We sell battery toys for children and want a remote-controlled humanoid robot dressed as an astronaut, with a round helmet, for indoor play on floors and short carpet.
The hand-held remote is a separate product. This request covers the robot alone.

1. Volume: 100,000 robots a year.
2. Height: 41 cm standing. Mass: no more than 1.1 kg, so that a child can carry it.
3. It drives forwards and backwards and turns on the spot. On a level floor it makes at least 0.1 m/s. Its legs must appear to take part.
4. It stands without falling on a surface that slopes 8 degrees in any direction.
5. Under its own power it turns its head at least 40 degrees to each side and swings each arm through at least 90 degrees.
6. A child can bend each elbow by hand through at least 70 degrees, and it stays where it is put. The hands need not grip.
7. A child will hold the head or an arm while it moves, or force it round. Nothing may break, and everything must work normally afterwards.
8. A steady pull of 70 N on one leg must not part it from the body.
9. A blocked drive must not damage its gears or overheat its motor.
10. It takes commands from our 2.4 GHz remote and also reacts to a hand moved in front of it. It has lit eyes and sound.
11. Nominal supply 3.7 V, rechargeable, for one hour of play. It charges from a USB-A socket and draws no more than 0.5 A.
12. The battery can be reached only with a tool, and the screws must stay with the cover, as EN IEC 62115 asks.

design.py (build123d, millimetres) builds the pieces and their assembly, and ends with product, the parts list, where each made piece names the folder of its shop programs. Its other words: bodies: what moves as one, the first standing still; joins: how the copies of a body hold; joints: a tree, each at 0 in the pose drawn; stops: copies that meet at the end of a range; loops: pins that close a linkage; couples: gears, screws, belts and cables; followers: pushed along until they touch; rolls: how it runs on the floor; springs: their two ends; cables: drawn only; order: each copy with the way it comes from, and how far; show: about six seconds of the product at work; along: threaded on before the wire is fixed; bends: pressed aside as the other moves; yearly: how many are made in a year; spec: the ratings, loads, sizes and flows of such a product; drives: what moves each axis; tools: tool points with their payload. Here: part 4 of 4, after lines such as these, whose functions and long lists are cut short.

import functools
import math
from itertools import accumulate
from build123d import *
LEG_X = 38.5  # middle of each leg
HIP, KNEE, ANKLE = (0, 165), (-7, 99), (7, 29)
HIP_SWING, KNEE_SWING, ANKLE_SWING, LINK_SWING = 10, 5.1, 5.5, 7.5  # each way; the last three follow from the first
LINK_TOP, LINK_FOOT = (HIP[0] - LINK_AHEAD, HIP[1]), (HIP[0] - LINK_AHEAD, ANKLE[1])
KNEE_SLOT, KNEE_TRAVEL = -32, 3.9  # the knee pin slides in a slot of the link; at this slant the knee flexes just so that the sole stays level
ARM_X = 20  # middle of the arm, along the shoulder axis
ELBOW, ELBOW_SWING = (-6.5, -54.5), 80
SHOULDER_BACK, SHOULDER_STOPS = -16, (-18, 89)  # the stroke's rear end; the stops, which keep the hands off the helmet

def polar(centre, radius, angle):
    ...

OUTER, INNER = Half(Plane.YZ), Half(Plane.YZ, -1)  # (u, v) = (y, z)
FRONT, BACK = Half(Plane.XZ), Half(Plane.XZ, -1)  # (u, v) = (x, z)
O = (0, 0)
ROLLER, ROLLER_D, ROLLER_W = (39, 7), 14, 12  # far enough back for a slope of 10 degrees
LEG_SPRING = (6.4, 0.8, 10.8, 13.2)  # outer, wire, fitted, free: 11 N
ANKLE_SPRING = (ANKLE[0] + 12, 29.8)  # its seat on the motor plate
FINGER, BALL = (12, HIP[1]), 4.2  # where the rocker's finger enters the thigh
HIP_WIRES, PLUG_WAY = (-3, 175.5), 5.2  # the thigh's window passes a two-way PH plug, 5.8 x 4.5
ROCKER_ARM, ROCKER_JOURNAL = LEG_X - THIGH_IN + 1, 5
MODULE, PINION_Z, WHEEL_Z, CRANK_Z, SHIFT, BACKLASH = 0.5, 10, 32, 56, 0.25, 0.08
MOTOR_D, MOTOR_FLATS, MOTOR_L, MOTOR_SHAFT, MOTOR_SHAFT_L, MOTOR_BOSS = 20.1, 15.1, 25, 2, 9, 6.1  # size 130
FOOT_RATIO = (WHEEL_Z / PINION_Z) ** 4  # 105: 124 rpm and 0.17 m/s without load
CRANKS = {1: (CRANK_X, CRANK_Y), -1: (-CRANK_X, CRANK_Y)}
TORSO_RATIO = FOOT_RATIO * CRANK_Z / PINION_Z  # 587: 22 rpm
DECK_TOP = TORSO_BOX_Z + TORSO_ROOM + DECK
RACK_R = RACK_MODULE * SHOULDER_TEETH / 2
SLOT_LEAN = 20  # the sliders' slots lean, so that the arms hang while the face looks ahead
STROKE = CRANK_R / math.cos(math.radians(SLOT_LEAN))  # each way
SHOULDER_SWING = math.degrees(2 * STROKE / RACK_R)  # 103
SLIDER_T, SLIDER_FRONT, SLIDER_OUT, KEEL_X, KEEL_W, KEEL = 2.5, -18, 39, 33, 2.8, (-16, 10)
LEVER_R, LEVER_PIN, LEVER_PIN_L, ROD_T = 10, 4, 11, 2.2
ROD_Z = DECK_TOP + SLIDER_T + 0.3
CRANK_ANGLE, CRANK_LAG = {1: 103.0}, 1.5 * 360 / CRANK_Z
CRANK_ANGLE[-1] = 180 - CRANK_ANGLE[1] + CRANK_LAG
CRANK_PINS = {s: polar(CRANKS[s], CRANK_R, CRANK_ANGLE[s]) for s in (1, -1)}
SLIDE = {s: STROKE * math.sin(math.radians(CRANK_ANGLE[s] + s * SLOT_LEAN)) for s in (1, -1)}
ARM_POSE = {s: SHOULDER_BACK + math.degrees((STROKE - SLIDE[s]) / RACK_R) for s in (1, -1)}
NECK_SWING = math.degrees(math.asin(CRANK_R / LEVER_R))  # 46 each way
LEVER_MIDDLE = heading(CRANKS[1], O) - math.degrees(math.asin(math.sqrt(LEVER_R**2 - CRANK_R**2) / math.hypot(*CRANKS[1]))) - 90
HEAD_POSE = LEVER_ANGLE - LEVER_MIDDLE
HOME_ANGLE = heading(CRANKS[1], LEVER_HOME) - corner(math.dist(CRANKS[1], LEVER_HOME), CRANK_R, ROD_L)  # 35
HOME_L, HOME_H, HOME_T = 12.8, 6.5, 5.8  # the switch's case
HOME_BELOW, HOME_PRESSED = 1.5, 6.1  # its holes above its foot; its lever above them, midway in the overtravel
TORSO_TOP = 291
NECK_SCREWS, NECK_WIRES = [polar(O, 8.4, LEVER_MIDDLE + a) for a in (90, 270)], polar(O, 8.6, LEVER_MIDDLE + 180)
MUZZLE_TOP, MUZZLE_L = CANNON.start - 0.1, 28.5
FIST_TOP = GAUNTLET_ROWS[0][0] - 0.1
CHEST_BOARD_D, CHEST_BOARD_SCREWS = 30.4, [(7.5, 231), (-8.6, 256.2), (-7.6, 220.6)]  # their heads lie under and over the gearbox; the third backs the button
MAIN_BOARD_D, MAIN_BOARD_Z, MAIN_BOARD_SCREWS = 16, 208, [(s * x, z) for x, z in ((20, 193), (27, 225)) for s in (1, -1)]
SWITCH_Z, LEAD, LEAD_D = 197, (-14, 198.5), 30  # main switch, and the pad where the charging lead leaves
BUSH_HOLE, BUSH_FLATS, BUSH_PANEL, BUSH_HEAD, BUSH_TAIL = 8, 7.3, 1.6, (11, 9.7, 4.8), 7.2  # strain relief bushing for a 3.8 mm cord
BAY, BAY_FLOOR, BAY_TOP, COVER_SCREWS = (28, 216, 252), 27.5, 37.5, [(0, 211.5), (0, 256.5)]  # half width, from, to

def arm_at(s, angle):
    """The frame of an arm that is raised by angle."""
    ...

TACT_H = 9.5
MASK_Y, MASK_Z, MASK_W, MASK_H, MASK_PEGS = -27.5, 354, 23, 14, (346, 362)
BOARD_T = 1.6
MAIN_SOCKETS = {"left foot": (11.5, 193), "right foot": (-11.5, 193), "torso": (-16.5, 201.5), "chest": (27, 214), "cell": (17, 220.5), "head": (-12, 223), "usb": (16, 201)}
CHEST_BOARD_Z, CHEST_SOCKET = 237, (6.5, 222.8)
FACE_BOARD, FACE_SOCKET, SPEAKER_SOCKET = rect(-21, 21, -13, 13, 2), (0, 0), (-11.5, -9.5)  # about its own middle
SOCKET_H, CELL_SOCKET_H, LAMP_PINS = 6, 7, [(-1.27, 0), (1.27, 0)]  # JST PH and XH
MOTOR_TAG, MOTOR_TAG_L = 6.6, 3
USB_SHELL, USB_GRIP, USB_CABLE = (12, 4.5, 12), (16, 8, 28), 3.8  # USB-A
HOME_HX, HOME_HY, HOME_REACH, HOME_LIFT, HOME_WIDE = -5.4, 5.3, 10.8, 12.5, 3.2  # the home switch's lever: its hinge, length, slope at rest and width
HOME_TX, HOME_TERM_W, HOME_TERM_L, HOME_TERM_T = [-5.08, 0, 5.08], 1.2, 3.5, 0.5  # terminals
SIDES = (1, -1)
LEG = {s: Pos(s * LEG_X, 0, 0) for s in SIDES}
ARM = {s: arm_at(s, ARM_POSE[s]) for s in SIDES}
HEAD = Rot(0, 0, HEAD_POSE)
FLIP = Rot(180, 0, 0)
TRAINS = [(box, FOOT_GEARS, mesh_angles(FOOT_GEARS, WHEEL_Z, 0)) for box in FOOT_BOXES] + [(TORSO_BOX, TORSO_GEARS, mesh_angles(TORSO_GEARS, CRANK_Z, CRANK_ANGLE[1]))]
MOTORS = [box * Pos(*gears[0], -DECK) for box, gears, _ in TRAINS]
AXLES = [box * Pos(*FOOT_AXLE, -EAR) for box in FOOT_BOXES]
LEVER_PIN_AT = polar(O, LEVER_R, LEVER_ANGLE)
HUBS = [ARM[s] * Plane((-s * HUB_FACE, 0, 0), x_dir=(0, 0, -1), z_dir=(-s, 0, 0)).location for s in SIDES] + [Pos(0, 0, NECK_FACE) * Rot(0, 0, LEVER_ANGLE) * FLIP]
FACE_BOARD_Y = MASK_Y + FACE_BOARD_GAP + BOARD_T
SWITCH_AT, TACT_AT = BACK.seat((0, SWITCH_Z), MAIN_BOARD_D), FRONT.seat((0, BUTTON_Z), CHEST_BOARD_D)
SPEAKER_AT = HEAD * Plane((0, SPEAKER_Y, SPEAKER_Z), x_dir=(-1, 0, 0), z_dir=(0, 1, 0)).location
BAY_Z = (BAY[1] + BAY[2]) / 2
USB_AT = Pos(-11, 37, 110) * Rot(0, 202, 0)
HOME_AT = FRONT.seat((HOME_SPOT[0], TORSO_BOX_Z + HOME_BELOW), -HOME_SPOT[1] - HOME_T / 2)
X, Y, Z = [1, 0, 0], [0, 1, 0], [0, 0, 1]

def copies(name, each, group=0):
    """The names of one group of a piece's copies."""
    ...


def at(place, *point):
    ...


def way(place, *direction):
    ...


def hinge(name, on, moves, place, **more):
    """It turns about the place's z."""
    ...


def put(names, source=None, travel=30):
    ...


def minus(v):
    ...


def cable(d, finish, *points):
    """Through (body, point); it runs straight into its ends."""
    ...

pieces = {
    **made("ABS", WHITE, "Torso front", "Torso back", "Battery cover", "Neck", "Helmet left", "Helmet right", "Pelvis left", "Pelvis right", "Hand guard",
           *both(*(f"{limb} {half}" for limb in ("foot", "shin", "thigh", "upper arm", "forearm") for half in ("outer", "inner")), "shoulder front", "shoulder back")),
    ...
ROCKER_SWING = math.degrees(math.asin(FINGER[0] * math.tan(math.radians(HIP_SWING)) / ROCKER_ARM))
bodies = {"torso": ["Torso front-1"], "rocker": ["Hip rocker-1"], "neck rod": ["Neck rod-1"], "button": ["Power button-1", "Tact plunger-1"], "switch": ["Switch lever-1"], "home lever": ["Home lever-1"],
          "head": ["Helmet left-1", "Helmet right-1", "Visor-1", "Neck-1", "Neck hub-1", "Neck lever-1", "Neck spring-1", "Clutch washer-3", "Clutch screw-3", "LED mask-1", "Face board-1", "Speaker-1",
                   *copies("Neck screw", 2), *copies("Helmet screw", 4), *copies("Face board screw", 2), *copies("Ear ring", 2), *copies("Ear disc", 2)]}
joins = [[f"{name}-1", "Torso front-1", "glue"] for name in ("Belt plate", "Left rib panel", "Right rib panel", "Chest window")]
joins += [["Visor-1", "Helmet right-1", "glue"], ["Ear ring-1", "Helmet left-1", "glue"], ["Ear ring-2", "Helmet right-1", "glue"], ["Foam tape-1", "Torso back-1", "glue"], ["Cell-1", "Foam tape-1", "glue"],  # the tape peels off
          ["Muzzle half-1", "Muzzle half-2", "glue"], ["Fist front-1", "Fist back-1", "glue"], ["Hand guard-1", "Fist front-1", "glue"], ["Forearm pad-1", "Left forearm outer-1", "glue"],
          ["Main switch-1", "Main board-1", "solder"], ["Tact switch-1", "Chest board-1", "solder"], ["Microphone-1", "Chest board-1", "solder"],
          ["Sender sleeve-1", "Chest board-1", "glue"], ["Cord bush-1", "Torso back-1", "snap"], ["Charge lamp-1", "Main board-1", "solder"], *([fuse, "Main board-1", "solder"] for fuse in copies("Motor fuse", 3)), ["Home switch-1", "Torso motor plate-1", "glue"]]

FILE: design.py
joints = [hinge("neck", "torso", "head", Pos(0, 0, TORSO_TOP), range=[-NECK_SWING - HEAD_POSE, NECK_SWING - HEAD_POSE]),  # the crank's stroke; forced by hand it goes on to NECK_STOP
          hinge("rocker", "torso", "rocker", BACK.seat((0, FINGER[1]), FINGER[0]), range=[-ROCKER_SWING, ROCKER_SWING]),
          {"name": "power button", "type": "slide", "on": "torso", "moves": "button", "at": at(TACT_AT, 0, 0, TACT_H), "axis": Y, "range": [0, 0.25]},
          {"name": "main switch", "type": "slide", "on": "torso", "moves": "switch", "at": at(SWITCH_AT, 0, 0, 4), "axis": X, "range": [0, 4]},
          hinge("home switch", "torso", "home lever", HOME_AT * Pos(HOME_HX, HOME_HY, HOME_T / 2) * FLIP, range=[0, 10.5])]
loops = [{"between": ["neck rod", "head"], "at": [*LEVER_PIN_AT, ROD_Z + ROD_T + 2], "axis": Z}]
couples = [{"follows": "right crank", "drive": "left crank", "ratio": -1, "between": ["Crank wheel-2", "Crank wheel-1"]}]
stops, springs, bends, cables = [], [], [], []
arm_steps, leg_steps, gearbox_steps = [], [], []

for k, s in enumerate(SIDES):
    side, n, out = ("left", "right")[k], k + 1, [s, 0, 0]
    own = lambda *names: [f"{side.title()} {name}-1" for name in names]
    pivot = lambda spot: LEG[s] * OUTER.seat(spot, 0)
    bodies |= {f"{side} thigh": own("thigh outer", "thigh inner", "thigh panel") + copies("Thigh screw", 3, k),
               f"{side} shin": own("shin outer", "shin inner") + copies("Shin screw", 3, k) + [f"Knee pin-{n}"],
               f"{side} foot": own("foot outer", "foot inner") + [f"{name}-{n}" for name in ("Instep panel", "Outer ankle cap", "Inner ankle cap", "Toe screw", "Ankle pin", "Link pin", "Roller pin", "Foot motor plate", "Foot gear case", "Motor", "Motor capacitor", "Motor clamp", "Ankle spring")]
               + [c for name, each in (("Foot screw", 2), ("Clamp screw", 2), ("Foot gearbox screw", 2), ("Gear pin", 3)) for c in copies(name, each, k)],
               f"{side} link": [f"Leg link-{n}"],
               f"{side} wheels": [f"Axle gear-{n}", f"Axle bush-{n}", f"Wheel axle-{n}", *copies("Wheel", 2, k), *copies("Tyre", 2, k)],
               f"{side} roller": [f"Heel roller-{n}"],
               f"{side} crank": [f"Crank wheel-{n}", f"Crank washer-{n}", f"Crank screw-{n}"],
               f"{side} slider": own("slider"),
               f"{side} upper arm": own("shoulder front", "shoulder back", "shoulder panel", "upper arm outer", "upper arm inner") + copies("Shoulder screw", 2, k) + copies("Upper arm screw", 2, k)
               + [f"{name}-{n}" for name in ("Shoulder hub", "Shoulder pinion", "Shoulder spring", "Clutch washer", "Clutch screw", "Click leaf")],
               f"{side} forearm": own("forearm outer", "forearm inner") + copies("Forearm screw", 2, k) + (["Forearm pad-1", *copies("Muzzle half", 2)], ["Fist front-1", "Fist back-1", "Hand guard-1"])[k]}
    joins += [[*own("thigh panel", "thigh outer"), "glue"], [*own("shoulder panel", "shoulder front"), "glue"], [f"Instep panel-{n}", *own("foot outer"), "glue"],
              [f"Outer ankle cap-{n}", *own("foot outer"), "glue"], [f"Inner ankle cap-{n}", *own("foot inner"), "glue"], [f"Axle gear-{n}", f"Wheel axle-{n}", "press"],  # pushed on the hexagon, and shut in endwise
              *([hub, f"Wheel axle-{n}", "press"] for hub in [f"Axle bush-{n}", *copies("Wheel", 2, k)]), *([tyre, wheel, "press"] for tyre, wheel in zip(copies("Tyre", 2, k), copies("Wheel", 2, k)))]
    joints += [hinge(f"{side} hip", "torso", f"{side} thigh", pivot(HIP), range=[-HIP_SWING, HIP_SWING], holds_by="load"),  # the feet's drives move it, and their gears hold it
               hinge(f"{side} knee", f"{side} thigh", f"{side} shin", pivot(KNEE), range=[-KNEE_SWING, KNEE_SWING]),
               hinge(f"{side} ankle", f"{side} shin", f"{side} foot", pivot(ANKLE), range=[-ANKLE_SWING, ANKLE_SWING]),
               hinge(f"{side} link", "torso", f"{side} link", pivot(LINK_TOP), range=[-LINK_SWING, LINK_SWING]),
               hinge(f"{side} wheels", f"{side} foot", f"{side} wheels", AXLES[k]),
               hinge(f"{side} roller", f"{side} foot", f"{side} roller", pivot(ROLLER)),
               hinge(f"{side} crank", "torso", f"{side} crank", Pos(*CRANKS[s], DECK_TOP)),
               {"name": f"{side} slider", "type": "slide", "on": "torso", "moves": f"{side} slider", "at": [s * KEEL_X, SLIDE[s], DECK_TOP], "axis": Y, "range": [end * STROKE - SLIDE[s] for end in (-1, 1)]},
               hinge(f"{side} shoulder", "torso", f"{side} upper arm", ARM[s] * INNER.seat(O, 0), range=[SHOULDER_BACK + end - ARM_POSE[s] for end in (0, SHOULDER_SWING)]),  # the rack's stroke; forced by hand it goes on to SHOULDER_STOPS
               hinge(f"{side} elbow", f"{side} upper arm", f"{side} forearm", ARM[s] * INNER.seat(ELBOW, -s * ARM_X), range=[0, ELBOW_SWING], holds_by=[f"Click leaf-{n}", *own("forearm outer")])]
    loops += [{"between": [f"{side} link", f"{side} foot"], "at": at(pivot(LINK_FOOT), 0, 0, 0), "axis": X},
              {"between": [f"{side} link", f"{side} shin"], "type": "slot", "along": [0, *polar(O, 1, KNEE_SLOT)], "at": at(pivot(KNEE), 0, 0, 0), "axis": X},
              {"between": [f"{side} slider", f"{side} crank"], "type": "slot", "along": [*polar(O, 1, -s * SLOT_LEAN), 0], "at": [*CRANK_PINS[s], DECK_TOP + SLIDER_T / 2], "axis": Z},
              {"between": [f"{side} thigh", "rocker"], "type": "slot", "along": list(Vector(-s * FINGER[0], ROCKER_ARM).normalized()), "at": [s * ROCKER_ARM, *FINGER], "axis": X}]
    couples += [{"follows": f"{side} shoulder", "drive": f"{side} slider", "ratio": round(-math.degrees(1 / RACK_R), 4), "between": [f"Shoulder pinion-{n}", *own("slider")]}]
    stops += [{"joint": f"{side} hip", "at": end * HIP_SWING, "between": [*own("thigh inner"), f"Leg link-{n}"]} for end in (-1, 1)]
    stops += [{"joint": f"{side} elbow", "at": end, "between": own("forearm outer", "upper arm outer")} for end in (0, ELBOW_SWING)]
    springs += [{"copy": f"Ankle spring-{n}", "from": [f"{side} foot", at(LEG[s], 0, *ANKLE_SPRING)], "to": [f"{side} shin", at(LEG[s] * Pos(0, 0, LEG_SPRING[2]), 0, *ANKLE_SPRING)]}]
    bends += [[f"Click leaf-{n}", half] for half in own("forearm outer", "forearm inner")]
joints += [hinge("neck rod", "left crank", "neck rod", Pos(*CRANK_PINS[1], ROD_Z + ROD_T / 2))]

# The three gear trains: left foot, right foot, torso.
for k, (name, carrier, output, output_gear, last_teeth) in enumerate((("left foot", "left foot", "left wheels", "Axle gear-1", WHEEL_Z), ("right foot", "right foot", "right wheels", "Axle gear-2", WHEEL_Z), ("torso", "torso", "left crank", "Crank wheel-1", CRANK_Z))):
    box, centres, _ = TRAINS[k]
    between = [f"Step gear-{2 * k + i + 1}" for i in range(len(centres) - 3)] + [f"Last gear-{k + 1}"]
    train = [(f"{name} rotor", f"Motor pinion-{k + 1}"), *((f"{name} gear {i + 1}", gear) for i, gear in enumerate(between)), (output, output_gear)]
    for i, ((body, gear), (next_body, next_gear)) in enumerate(zip(train, train[1:])):
        bodies[body] = [gear] + [f"Motor shaft-{k + 1}"] * (i == 0)
        joints.append(hinge(body, carrier, body, box * Pos(*centres[i])))
        couples.append({"follows": body, "drive": next_body, "ratio": -(last_teeth if next_body == output else WHEEL_Z) / PINION_Z, "between": [gear, next_gear]})
    joins += [[f"Motor pinion-{k + 1}", f"Motor shaft-{k + 1}", "press"], [f"Motor capacitor-{k + 1}", f"Motor-{k + 1}", "solder"]]
    up, down = way(box, *Z), way(box, 0, 0, -1)
    plate, pins = f"Foot motor plate-{k + 1}" if k < 2 else "Torso motor plate-1", [f"Gear pin-{3 * k + i + 1}" for i in range(len(between))]
    gearbox_steps.append([put(plate), put([f"Motor-{k + 1}", f"Motor shaft-{k + 1}"], down, 40), put(f"Motor clamp-{k + 1}", down), put(copies("Clamp screw", 2, k), down), put(f"Motor capacitor-{k + 1}", down),
                          put(train[0][1], up), put(pins + [f"Axle bush-{k + 1}"] * (k < 2), up), *(put(gear, up) for gear in between)])

MOTOR_TORQUE, MOTOR_STALL, MOTOR_RPM, MESH = 0.0007, 0.0037, 13000, 0.9  # N m; efficiency of one stage
IDLE_AMPS, STALL_AMPS, SENSE_OHMS = 0.15, 1.9, 0.05
LIMIT_AMPS = 0.75  # the controller chops each bridge at this: a blocked wheel loads the last teeth with 11 N, under acetal's fatigue limit, and its motor with 1.1 W
MOTOR_PEAK = MOTOR_STALL * (LIMIT_AMPS - IDLE_AMPS) / (STALL_AMPS - IDLE_AMPS)
drives = [{"joint": joint, "by": [f"Motor-{k + 1}", f"Motor shaft-{k + 1}"], "rated": round(MOTOR_TORQUE * ratio * MESH**stages, 3), "peak": round(MOTOR_PEAK * ratio * MESH**stages, 3), "speed": round(6 * MOTOR_RPM / ratio)}
          for k, (joint, ratio, stages) in enumerate((("left wheels", FOOT_RATIO, 4), ("right wheels", FOOT_RATIO, 4), ("left crank", TORSO_RATIO, 5)))]

# Order of assembly: legs, arms, gearboxes and boards are built aside, then fitted to the torso. Leads go in with their groups; their loops let the back stand 60 mm open while they are plugged.
order, clutch_steps, AHEAD, DOWN = [], [], minus(Y), minus(Z)
for k, s in enumerate(SIDES):
    side, n, out, inward = ("left", "right")[k], k + 1, [s, 0, 0], [-s, 0, 0]
    own = lambda name: f"{side.title()} {name}-1"
    order += [{"group": f"wheel {2 * k + i + 1}", "steps": [put(f"Wheel-{2 * k + i + 1}"), put(f"Tyre-{2 * k + i + 1}", X)]} for i in (0, 1)]
    order += [{"group": f"{side} axle", "steps": [put(f"Wheel axle-{n}"), put(f"Axle gear-{n}", minus(X))]},  # pressed to the stop of a jig
              {"group": f"{side} foot drive", "steps": gearbox_steps[k] + [put(f"@{side} axle", minus(X), 45), put(f"Foot gear case-{n}", minus(X)), put(copies("Foot gearbox screw", 2, k), X),
                                                                            put(f"@wheel {2 * k + 1}", minus(X)), put(f"@wheel {2 * k + 2}", X), put(f"Ankle spring-{n}", Z)]},
              {"group": f"{side} leg", "steps": [  # with the shin tipped forward, the ankle spring goes in at its free length
                  put(own("foot outer")), put([f"{name} pin-{n}" for name in ("Ankle", "Link", "Roller")], inward, 70), put(own("shin outer"), inward, 70), put(f"@{side} foot drive", inward, 70), put(f"Heel roller-{n}", inward, 40),
                  put(f"Instep panel-{n}", inward, 40), put(f"Knee pin-{n}", inward, 60), put(own("thigh outer"), inward, 60), put(f"Leg link-{n}", inward, 50),
                  put(own("thigh inner"), inward, 50), put(copies("Thigh screw", 3, k), inward, 40), put(own("shin inner"), inward, 50), put(copies("Shin screw", 3, k), inward, 40),
                  put(own("foot inner"), inward, 50), put([*copies("Foot screw", 2, k), f"Toe screw-{n}"], inward, 50), put(f"Inner ankle cap-{n}", inward), put(f"Outer ankle cap-{n}", out)]}]
    arm_in, arm_front, stem = way(ARM[s], -s, 0, 0), way(ARM[s], 0, -1, 0), way(HUBS[k], *Z)
    hand = [put("Muzzle half-1"), put("Muzzle half-2", arm_front)] if k == 0 else [put("Fist back-1"), put("Fist front-1", arm_front), put("Hand guard-1", arm_front)]
    order += [{"group": f"{side} hand", "steps": hand},
              {"group": f"{side} forearm", "steps": [put(own("forearm outer")), put(f"@{side} hand", arm_in, 50), put(own("forearm inner"), arm_in, 40), put(copies("Forearm screw", 2, k), arm_in)] + [put("Forearm pad-1", arm_front)] * (k == 0)},
              {"group": f"{side} arm", "steps": [put(own("upper arm outer")), put(f"Click leaf-{n}", arm_in), put(f"@{side} forearm", arm_in, 50), put(own("upper arm inner"), arm_in, 40), put(copies("Upper arm screw", 2, k), arm_in)]},
              {"group": f"{side} clutch", "steps": [put(f"Shoulder hub-{n}"), *(put(f"{name}-{n}", stem) for name in ("Shoulder pinion", "Shoulder spring", "Clutch washer", "Clutch screw"))]}]
    arm_steps += [put(own("shoulder front"), arm_front, 40), put(f"@{side} arm", minus(arm_front), 40), put(own("shoulder back"), minus(arm_front), 40), put(copies("Shoulder screw", 2, k), minus(arm_front)), put(own("shoulder panel"), arm_front)]
    level = arm_at(s, 0)  # a clutch is set on its rack behind its bearings, and rolled into them
    clutch_steps += [{"put": [f"@{side} clutch"], "turn": {"at": at(level, 0, 2.3, 0.2 - RACK_R), "axis": way(level, -1, 0, 0), "angle": 31}, "path": [way(level, 0, 0.8, 2.2), [0, 50, 0]]}]
    leg_steps += [put(f"@{side} leg", out, 40), put(f"Hip washer-{n}", out), put(f"Hip screw-{n}", out), put(own("thigh panel"), out)]
HEAD_LEFT, HEAD_BACK = way(HEAD, *X), way(HEAD, *Y)
order += [{"group": "neck clutch", "steps": [put("Neck hub-1"), *(put(name, DOWN) for name in ("Neck lever-1", "Neck spring-1", "Clutch washer-3", "Clutch screw-3"))]},
          {"group": "torso drive", "steps": gearbox_steps[2] + [
              put(["Home switch-1", "Home lever-1", "Home terminals-1"], Z), put("Crank wheel-1", Z), put("Crank wheel-2", Z), put("Torso gear case-1", Z), put(copies("Torso gearbox screw", 3), DOWN),
              put(["Left slider-1", "Right slider-1"], Z), put("Neck rod-1", Z), put(copies("Crank washer", 2), Z), put(copies("Crank screw", 2), Z), put("@neck clutch", Z)]},
          {"group": "pelvis", "steps": [put("Pelvis right-1"), put("Hip rocker-1", X, 40), put("Pelvis left-1", X, 40), put(copies("Pelvis screw", 2), X), put(["Hip axle-1", "Link axle-1"], X, 80)]},
          {"group": "hips", "steps": [put("@pelvis"), *leg_steps]},  # a leg meets the hip axle first, then the link axle, then the rocker
          {"group": "chest board", "steps": [put("Chest board-1"), put(["Tact switch-1", "Tact plunger-1"], AHEAD), put(["Microphone-1", "Sender sleeve-1"], AHEAD)]},
          {"group": "main board", "steps": [put("Main board-1"), put(["Main switch-1", "Switch lever-1"], Y), put("Charge lamp-1", Y), put(copies("Motor fuse", 3), AHEAD)]},
          {"group": "back", "steps": [put("Torso back-1"), put("Cord bush-1", Y), put(["USB plug shell-1", "USB plug grip-1"], Y), put("@main board", AHEAD, 40), put(copies("Main board screw", 4), AHEAD)]},
          {"group": "eyes", "steps": [put("LED mask-1"), put("Face board-1", HEAD_BACK), put(copies("Face board screw", 2), HEAD_BACK)]},
          {"group": "right helmet", "steps": [put("Helmet right-1"), put("Visor-1", HEAD_LEFT, 50), put("@eyes", HEAD_LEFT, 50), put("Speaker-1", HEAD_LEFT, 40)]},
          put("Torso front-1"), put(["Belt plate-1", "Left rib panel-1", "Right rib panel-1"], AHEAD), put(["Chest window-1", "Power button-1"], Y, 60), put("@chest board", Y, 60), put(copies("Chest board screw", 3), Y, 50),
          put("@torso drive", Y, 70), *clutch_steps, put("@hips", Y, 130), put("@back", Y, 50), put(copies("Torso screw", 6), Y, 50),
          put("Foam tape-1", Y), put("Cell-1", Y), put("Battery cover-1", Y), put(copies("Cover screw", 2), Y),
          put("Neck-1", Z), put(copies("Neck screw", 2), Z), put("@right helmet", minus(HEAD_LEFT), 70), put("Helmet left-1", HEAD_LEFT, 60), put(copies("Helmet screw", 4), HEAD_LEFT, 60),
          put("Ear disc-1", HEAD_LEFT), put("Ear ring-1", HEAD_LEFT), put("Ear disc-2", minus(HEAD_LEFT)), put("Ear ring-2", minus(HEAD_LEFT)), *arm_steps]

# Supply rails:
#   VBAT, 3.7 V from the protected cell (3 A steady) through a 3 A plug, a 2 A resettable fuse and the 3 A main switch: bridges, amplifier, eyes.
#     It gives 1.8 A with all motors at their rating and with sound, and 2.5 A with all three blocked.
#   +3V0, from a 250 mA regulator: controller, sound memory, the remote's 2.4 GHz receiver, infrared pair, microphone, home switch.
#   VUSB, 5 V from the USB lead: the charger, 0.28 A, which lights its lamp until the cell is full, also with the main switch off. It raises a sense pin, on which the controller blocks the motors.
# Each motor has a bridge of four MOSFETs (4 A, interlocked by their joined gates, held to LIMIT_AMPS), a resettable fuse (holds 0.5 A, trips at 1 A), a 2 A plug, a red and black pair and a capacitor on its tags: down the left leg, down the right, and in the torso.
# The home switch's yellow pair shares the torso motor's plug. The controller reads the cell's voltage, and blinks the charge lamp when it is low.
# The chest ribbon serves button, infrared pair, microphone and lamps; the neck ribbon serves eyes and speaker. The main switch stops all.
SOCKET_Y, BACK_SOCKET_Y, CORES = MAIN_BOARD_D - BOARD_T - SOCKET_H, MAIN_BOARD_D + 2.4, ((1, "red pvc"), (-1, "black pvc"))
for core, finish in CORES:
    beside = lambda body, x, y, z: (body, (x + 0.55 * core, y + 0.55 * core, z))
    loop = lambda *points: [("torso", (x + 0.4 * core, y + 0.4 * core, z + 0.5 * core)) for x, y, z in points]
    plug = lambda name, aside=0: [("torso", (MAIN_SOCKETS[name][0] + aside + core, SOCKET_Y - back, MAIN_SOCKETS[name][1])) for back in (4, 0)]
    for k, s in enumerate(SIDES):
        foot, shin, thigh, x = *(f"{('left', 'right')[k]} {name}" for name in ("foot", "shin", "thigh")), s * LEG_X
        tag = at(MOTORS[k], -core * MOTOR_TAG, 0, 0.5 - MOTOR_L - MOTOR_TAG_L)
        cables.append(cable(1, finish, (foot, tag), (foot, (tag[0], tag[1] - 2, 19 + 0.6 * core)), (foot, (tag[0], -1, 20.4 + 0.6 * core)), beside(foot, x + 23, -5.5, 23), beside(foot, x + 12, -4, 30),
                            beside(shin, x + 3.6, -3, 40), beside(shin, x - s * 3.8, -3.5, 52), beside(shin, x - s * 3.8, -17, 80), beside(thigh, x - s * 3.6, -18, 102), beside(thigh, x - s * 6, -13, 135),
                            *(beside(thigh, x - s * depth, y, z) for depth, y, z in ((6, -3, 150), (5, 2, 157), (4, 7.6, 162), (4, 7.6, 168), (5, 3, 173.5), (7.5, -2, 175.5), (11.5, *HIP_WIRES))),
                            beside("torso", s * 23.6, -1.6, 178), beside("torso", s * 23, 0, 182), beside("torso", s * 23, 0, 187),
                            *loop(*((s * u, v, 192.5) for u, v in ((23, -5), (23, -14), (18, -20), (9, -22), (4, -17), (9, -12), (13, -7)))), *plug(foot)))
    tag = at(MOTORS[2], core * MOTOR_TAG, 0, 0.5 - MOTOR_L - MOTOR_TAG_L)
    cables.append(cable(1, finish, ("torso", tag), ("torso", (tag[0], tag[1] - 1, tag[2] - 2.5)),
                        *loop((-20, -11, 202.5), (-22, -17, 209), (-22, -18, 220), (-17, -18, 225), (-12, -18, 220), (-12, -17, 207), (-14, -9, 200)), *plug("torso", 2)))
    tag = at(HOME_AT, HOME_TX[core > 0], 0.5 - HOME_BELOW - HOME_TERM_L, HOME_T / 2)
    cables.append(cable(1, "yellow pvc", ("torso", tag), ("torso", (*tag[:2], tag[2] - 3)),
                        *loop((0, -15, 225), (-3, -15, 214), (2, -15, 205), (12, -12, 204), (15, -3, 206), (8, 1, 204), (-4, -1, 198), (-15, -3, 197)), *plug("torso", -2)))
    x, z = MAIN_SOCKETS["cell"]
    cables.append(cable(1.2, finish, *(("torso", p) for p in ((23.3, BAY_FLOOR + 2.2, BAY_Z + 1.5 * core), (22.4 - core, BAY_FLOOR - 1.2, BAY_Z - 4), (x + 1.5 - core, BAY_FLOOR - 0.5, z + 4.5),
                                                               (x - 1.25 * core, BAY_FLOOR - 2, z + 0.5), (x - 1.25 * core, MAIN_BOARD_D + CELL_SOCKET_H, z)))))
    (x, z), (u, v) = MAIN_SOCKETS["usb"], (LEAD[0], LEAD[1] + 0.6 * core)  # the charging lead's cores lie in a loop, so that the board lifts off
    cables.append(cable(1, finish, *(("torso", p) for p in ((u, LEAD_D - BUSH_TAIL + 1, v), (u + 0.6, LEAD_D - BUSH_TAIL - 2, v + 0.8), (u + 5, 19.6, v + 6), (3, 20, 211 + 0.6 * core), (x - 4 - core, 19.4, z + 13.4 - core), (x - core, BACK_SOCKET_Y, z + 10), (x - core, BACK_SOCKET_Y, z + 6)))))
    x, z = SPEAKER_SOCKET
    cables.append(cable(1, finish, *(("head", p) for p in (at(HEAD, x + core / 2, FACE_BOARD_Y + 4, MASK_Z + z), at(HEAD, x + core / 2, 0, MASK_Z + z - 2), at(SPEAKER_AT, -1.6 * core, -11.2, -14), at(SPEAKER_AT, -1.6 * core, -11.2, -4.1)))))
(x, z), (u, w) = MAIN_SOCKETS["chest"], CHEST_SOCKET
for core in range(-3, 4):  # seven cores
    ribbon = (x, SOCKET_Y + 2, z), (x + 1, 2, z), (35, -6, 215), (36, -16, 216), (29, -21, 218), (24, -14, 219), (22, -4, 220), (16, -1, 221), (12, -8, 222), (u + 0.5, -19, w), (u, BOARD_T - CHEST_BOARD_D + 4, w)
    cables.append(cable(0.8, "grey pvc", *(("torso", (*p[:2], p[2] + 0.9 * core)) for p in ribbon)))
x, z = MAIN_SOCKETS["head"]
for core in range(6):  # six cores, bunched in the neck
    side_by_side, (u, v) = 0.9 * (core - 2.5), polar(O, 0.85, 60 * core)
    cables.append(cable(0.8, "grey pvc", *(("torso", (x + side_by_side, *p)) for p in ((BACK_SOCKET_Y - 0.8, z + 3), (19.5, 231), (23, 238), (23, 253), (18, 262), (3, 264))),
                        *(("head", at(HEAD, NECK_WIRES[0] + u, NECK_WIRES[1] + v, high)) for high in (271, 278, 290)), ("head", at(HEAD * Pos(u, v), *polar(O, 6, LEVER_MIDDLE + 180), 300)),
                        *(("head", at(HEAD, side_by_side, *p)) for p in ((0, 335), (-6, MASK_Z - 1), (FACE_BOARD_Y + 4, MASK_Z)))))
through_bush = [(LEAD[0], LEAD_D + out, LEAD[1]) for out in (-BUSH_TAIL, BUSH_HEAD[2] - 1, BUSH_HEAD[2] + 2)]
cables.append(cable(USB_CABLE, "#10222e pvc", *(("torso", p) for p in (*through_bush, (LEAD[0] + 3, 49, LEAD[1] - 14), (-1, 43, 166), *(at(USB_AT, 0, 0, -USB_GRIP[2] - free) for free in (10, 3, 0))))))

product = {
    "name": "Remote-controlled toy humanoid robot",
    "yearly": 100000,
    "pieces": pieces,
    "bodies": bodies,
    "joins": joins,
    "joints": joints,
    "stops": stops,
    "loops": loops,
    "couples": couples,
    "followers": [{"joint": "home switch", "between": ["Home lever-1", "Crank wheel-1"], "toward": -1}],
    "springs": springs,
    "bends": bends,
    "drives": drives,
    "rolls": {"along": AHEAD, "wheels": [["left wheels", "Tyre-1"], ["right wheels", "Tyre-3"], ["left roller", "Heel roller-1"], ["right roller", "Heel roller-2"]]},
    "tools": [{"on": "Muzzle half-1", "at": at(ARM[1], ARM_X, 0, MUZZLE_TOP - MUZZLE_L), "payload_kg": 0}, {"on": "Fist front-1", "at": at(ARM[-1], -ARM_X, 0, FIST_TOP - 30), "payload_kg": 0}],  # neither hand grips
    "cables": cables,
    "order": order,
    "show": [{"light": True, "seconds": 0.3}, {"move": {"left crank": HOME_ANGLE - CRANK_ANGLE[1]}, "seconds": 0.6},
             *({"move": {"left hip": hip, "roll": run}, "seconds": 0.7} for hip, run in ((HIP_SWING, 50), (-HIP_SWING, 130), (0, 180))),
             {"move": {"left elbow": ELBOW_SWING, "right elbow": ELBOW_SWING}, "seconds": 0.7}, {"move": {"left crank": HOME_ANGLE - CRANK_ANGLE[1] + 360}, "seconds": 2.8, "steady": True}],
    "spec": {"grams": 900, "volts": 3.7, "run_hours": 1},
}
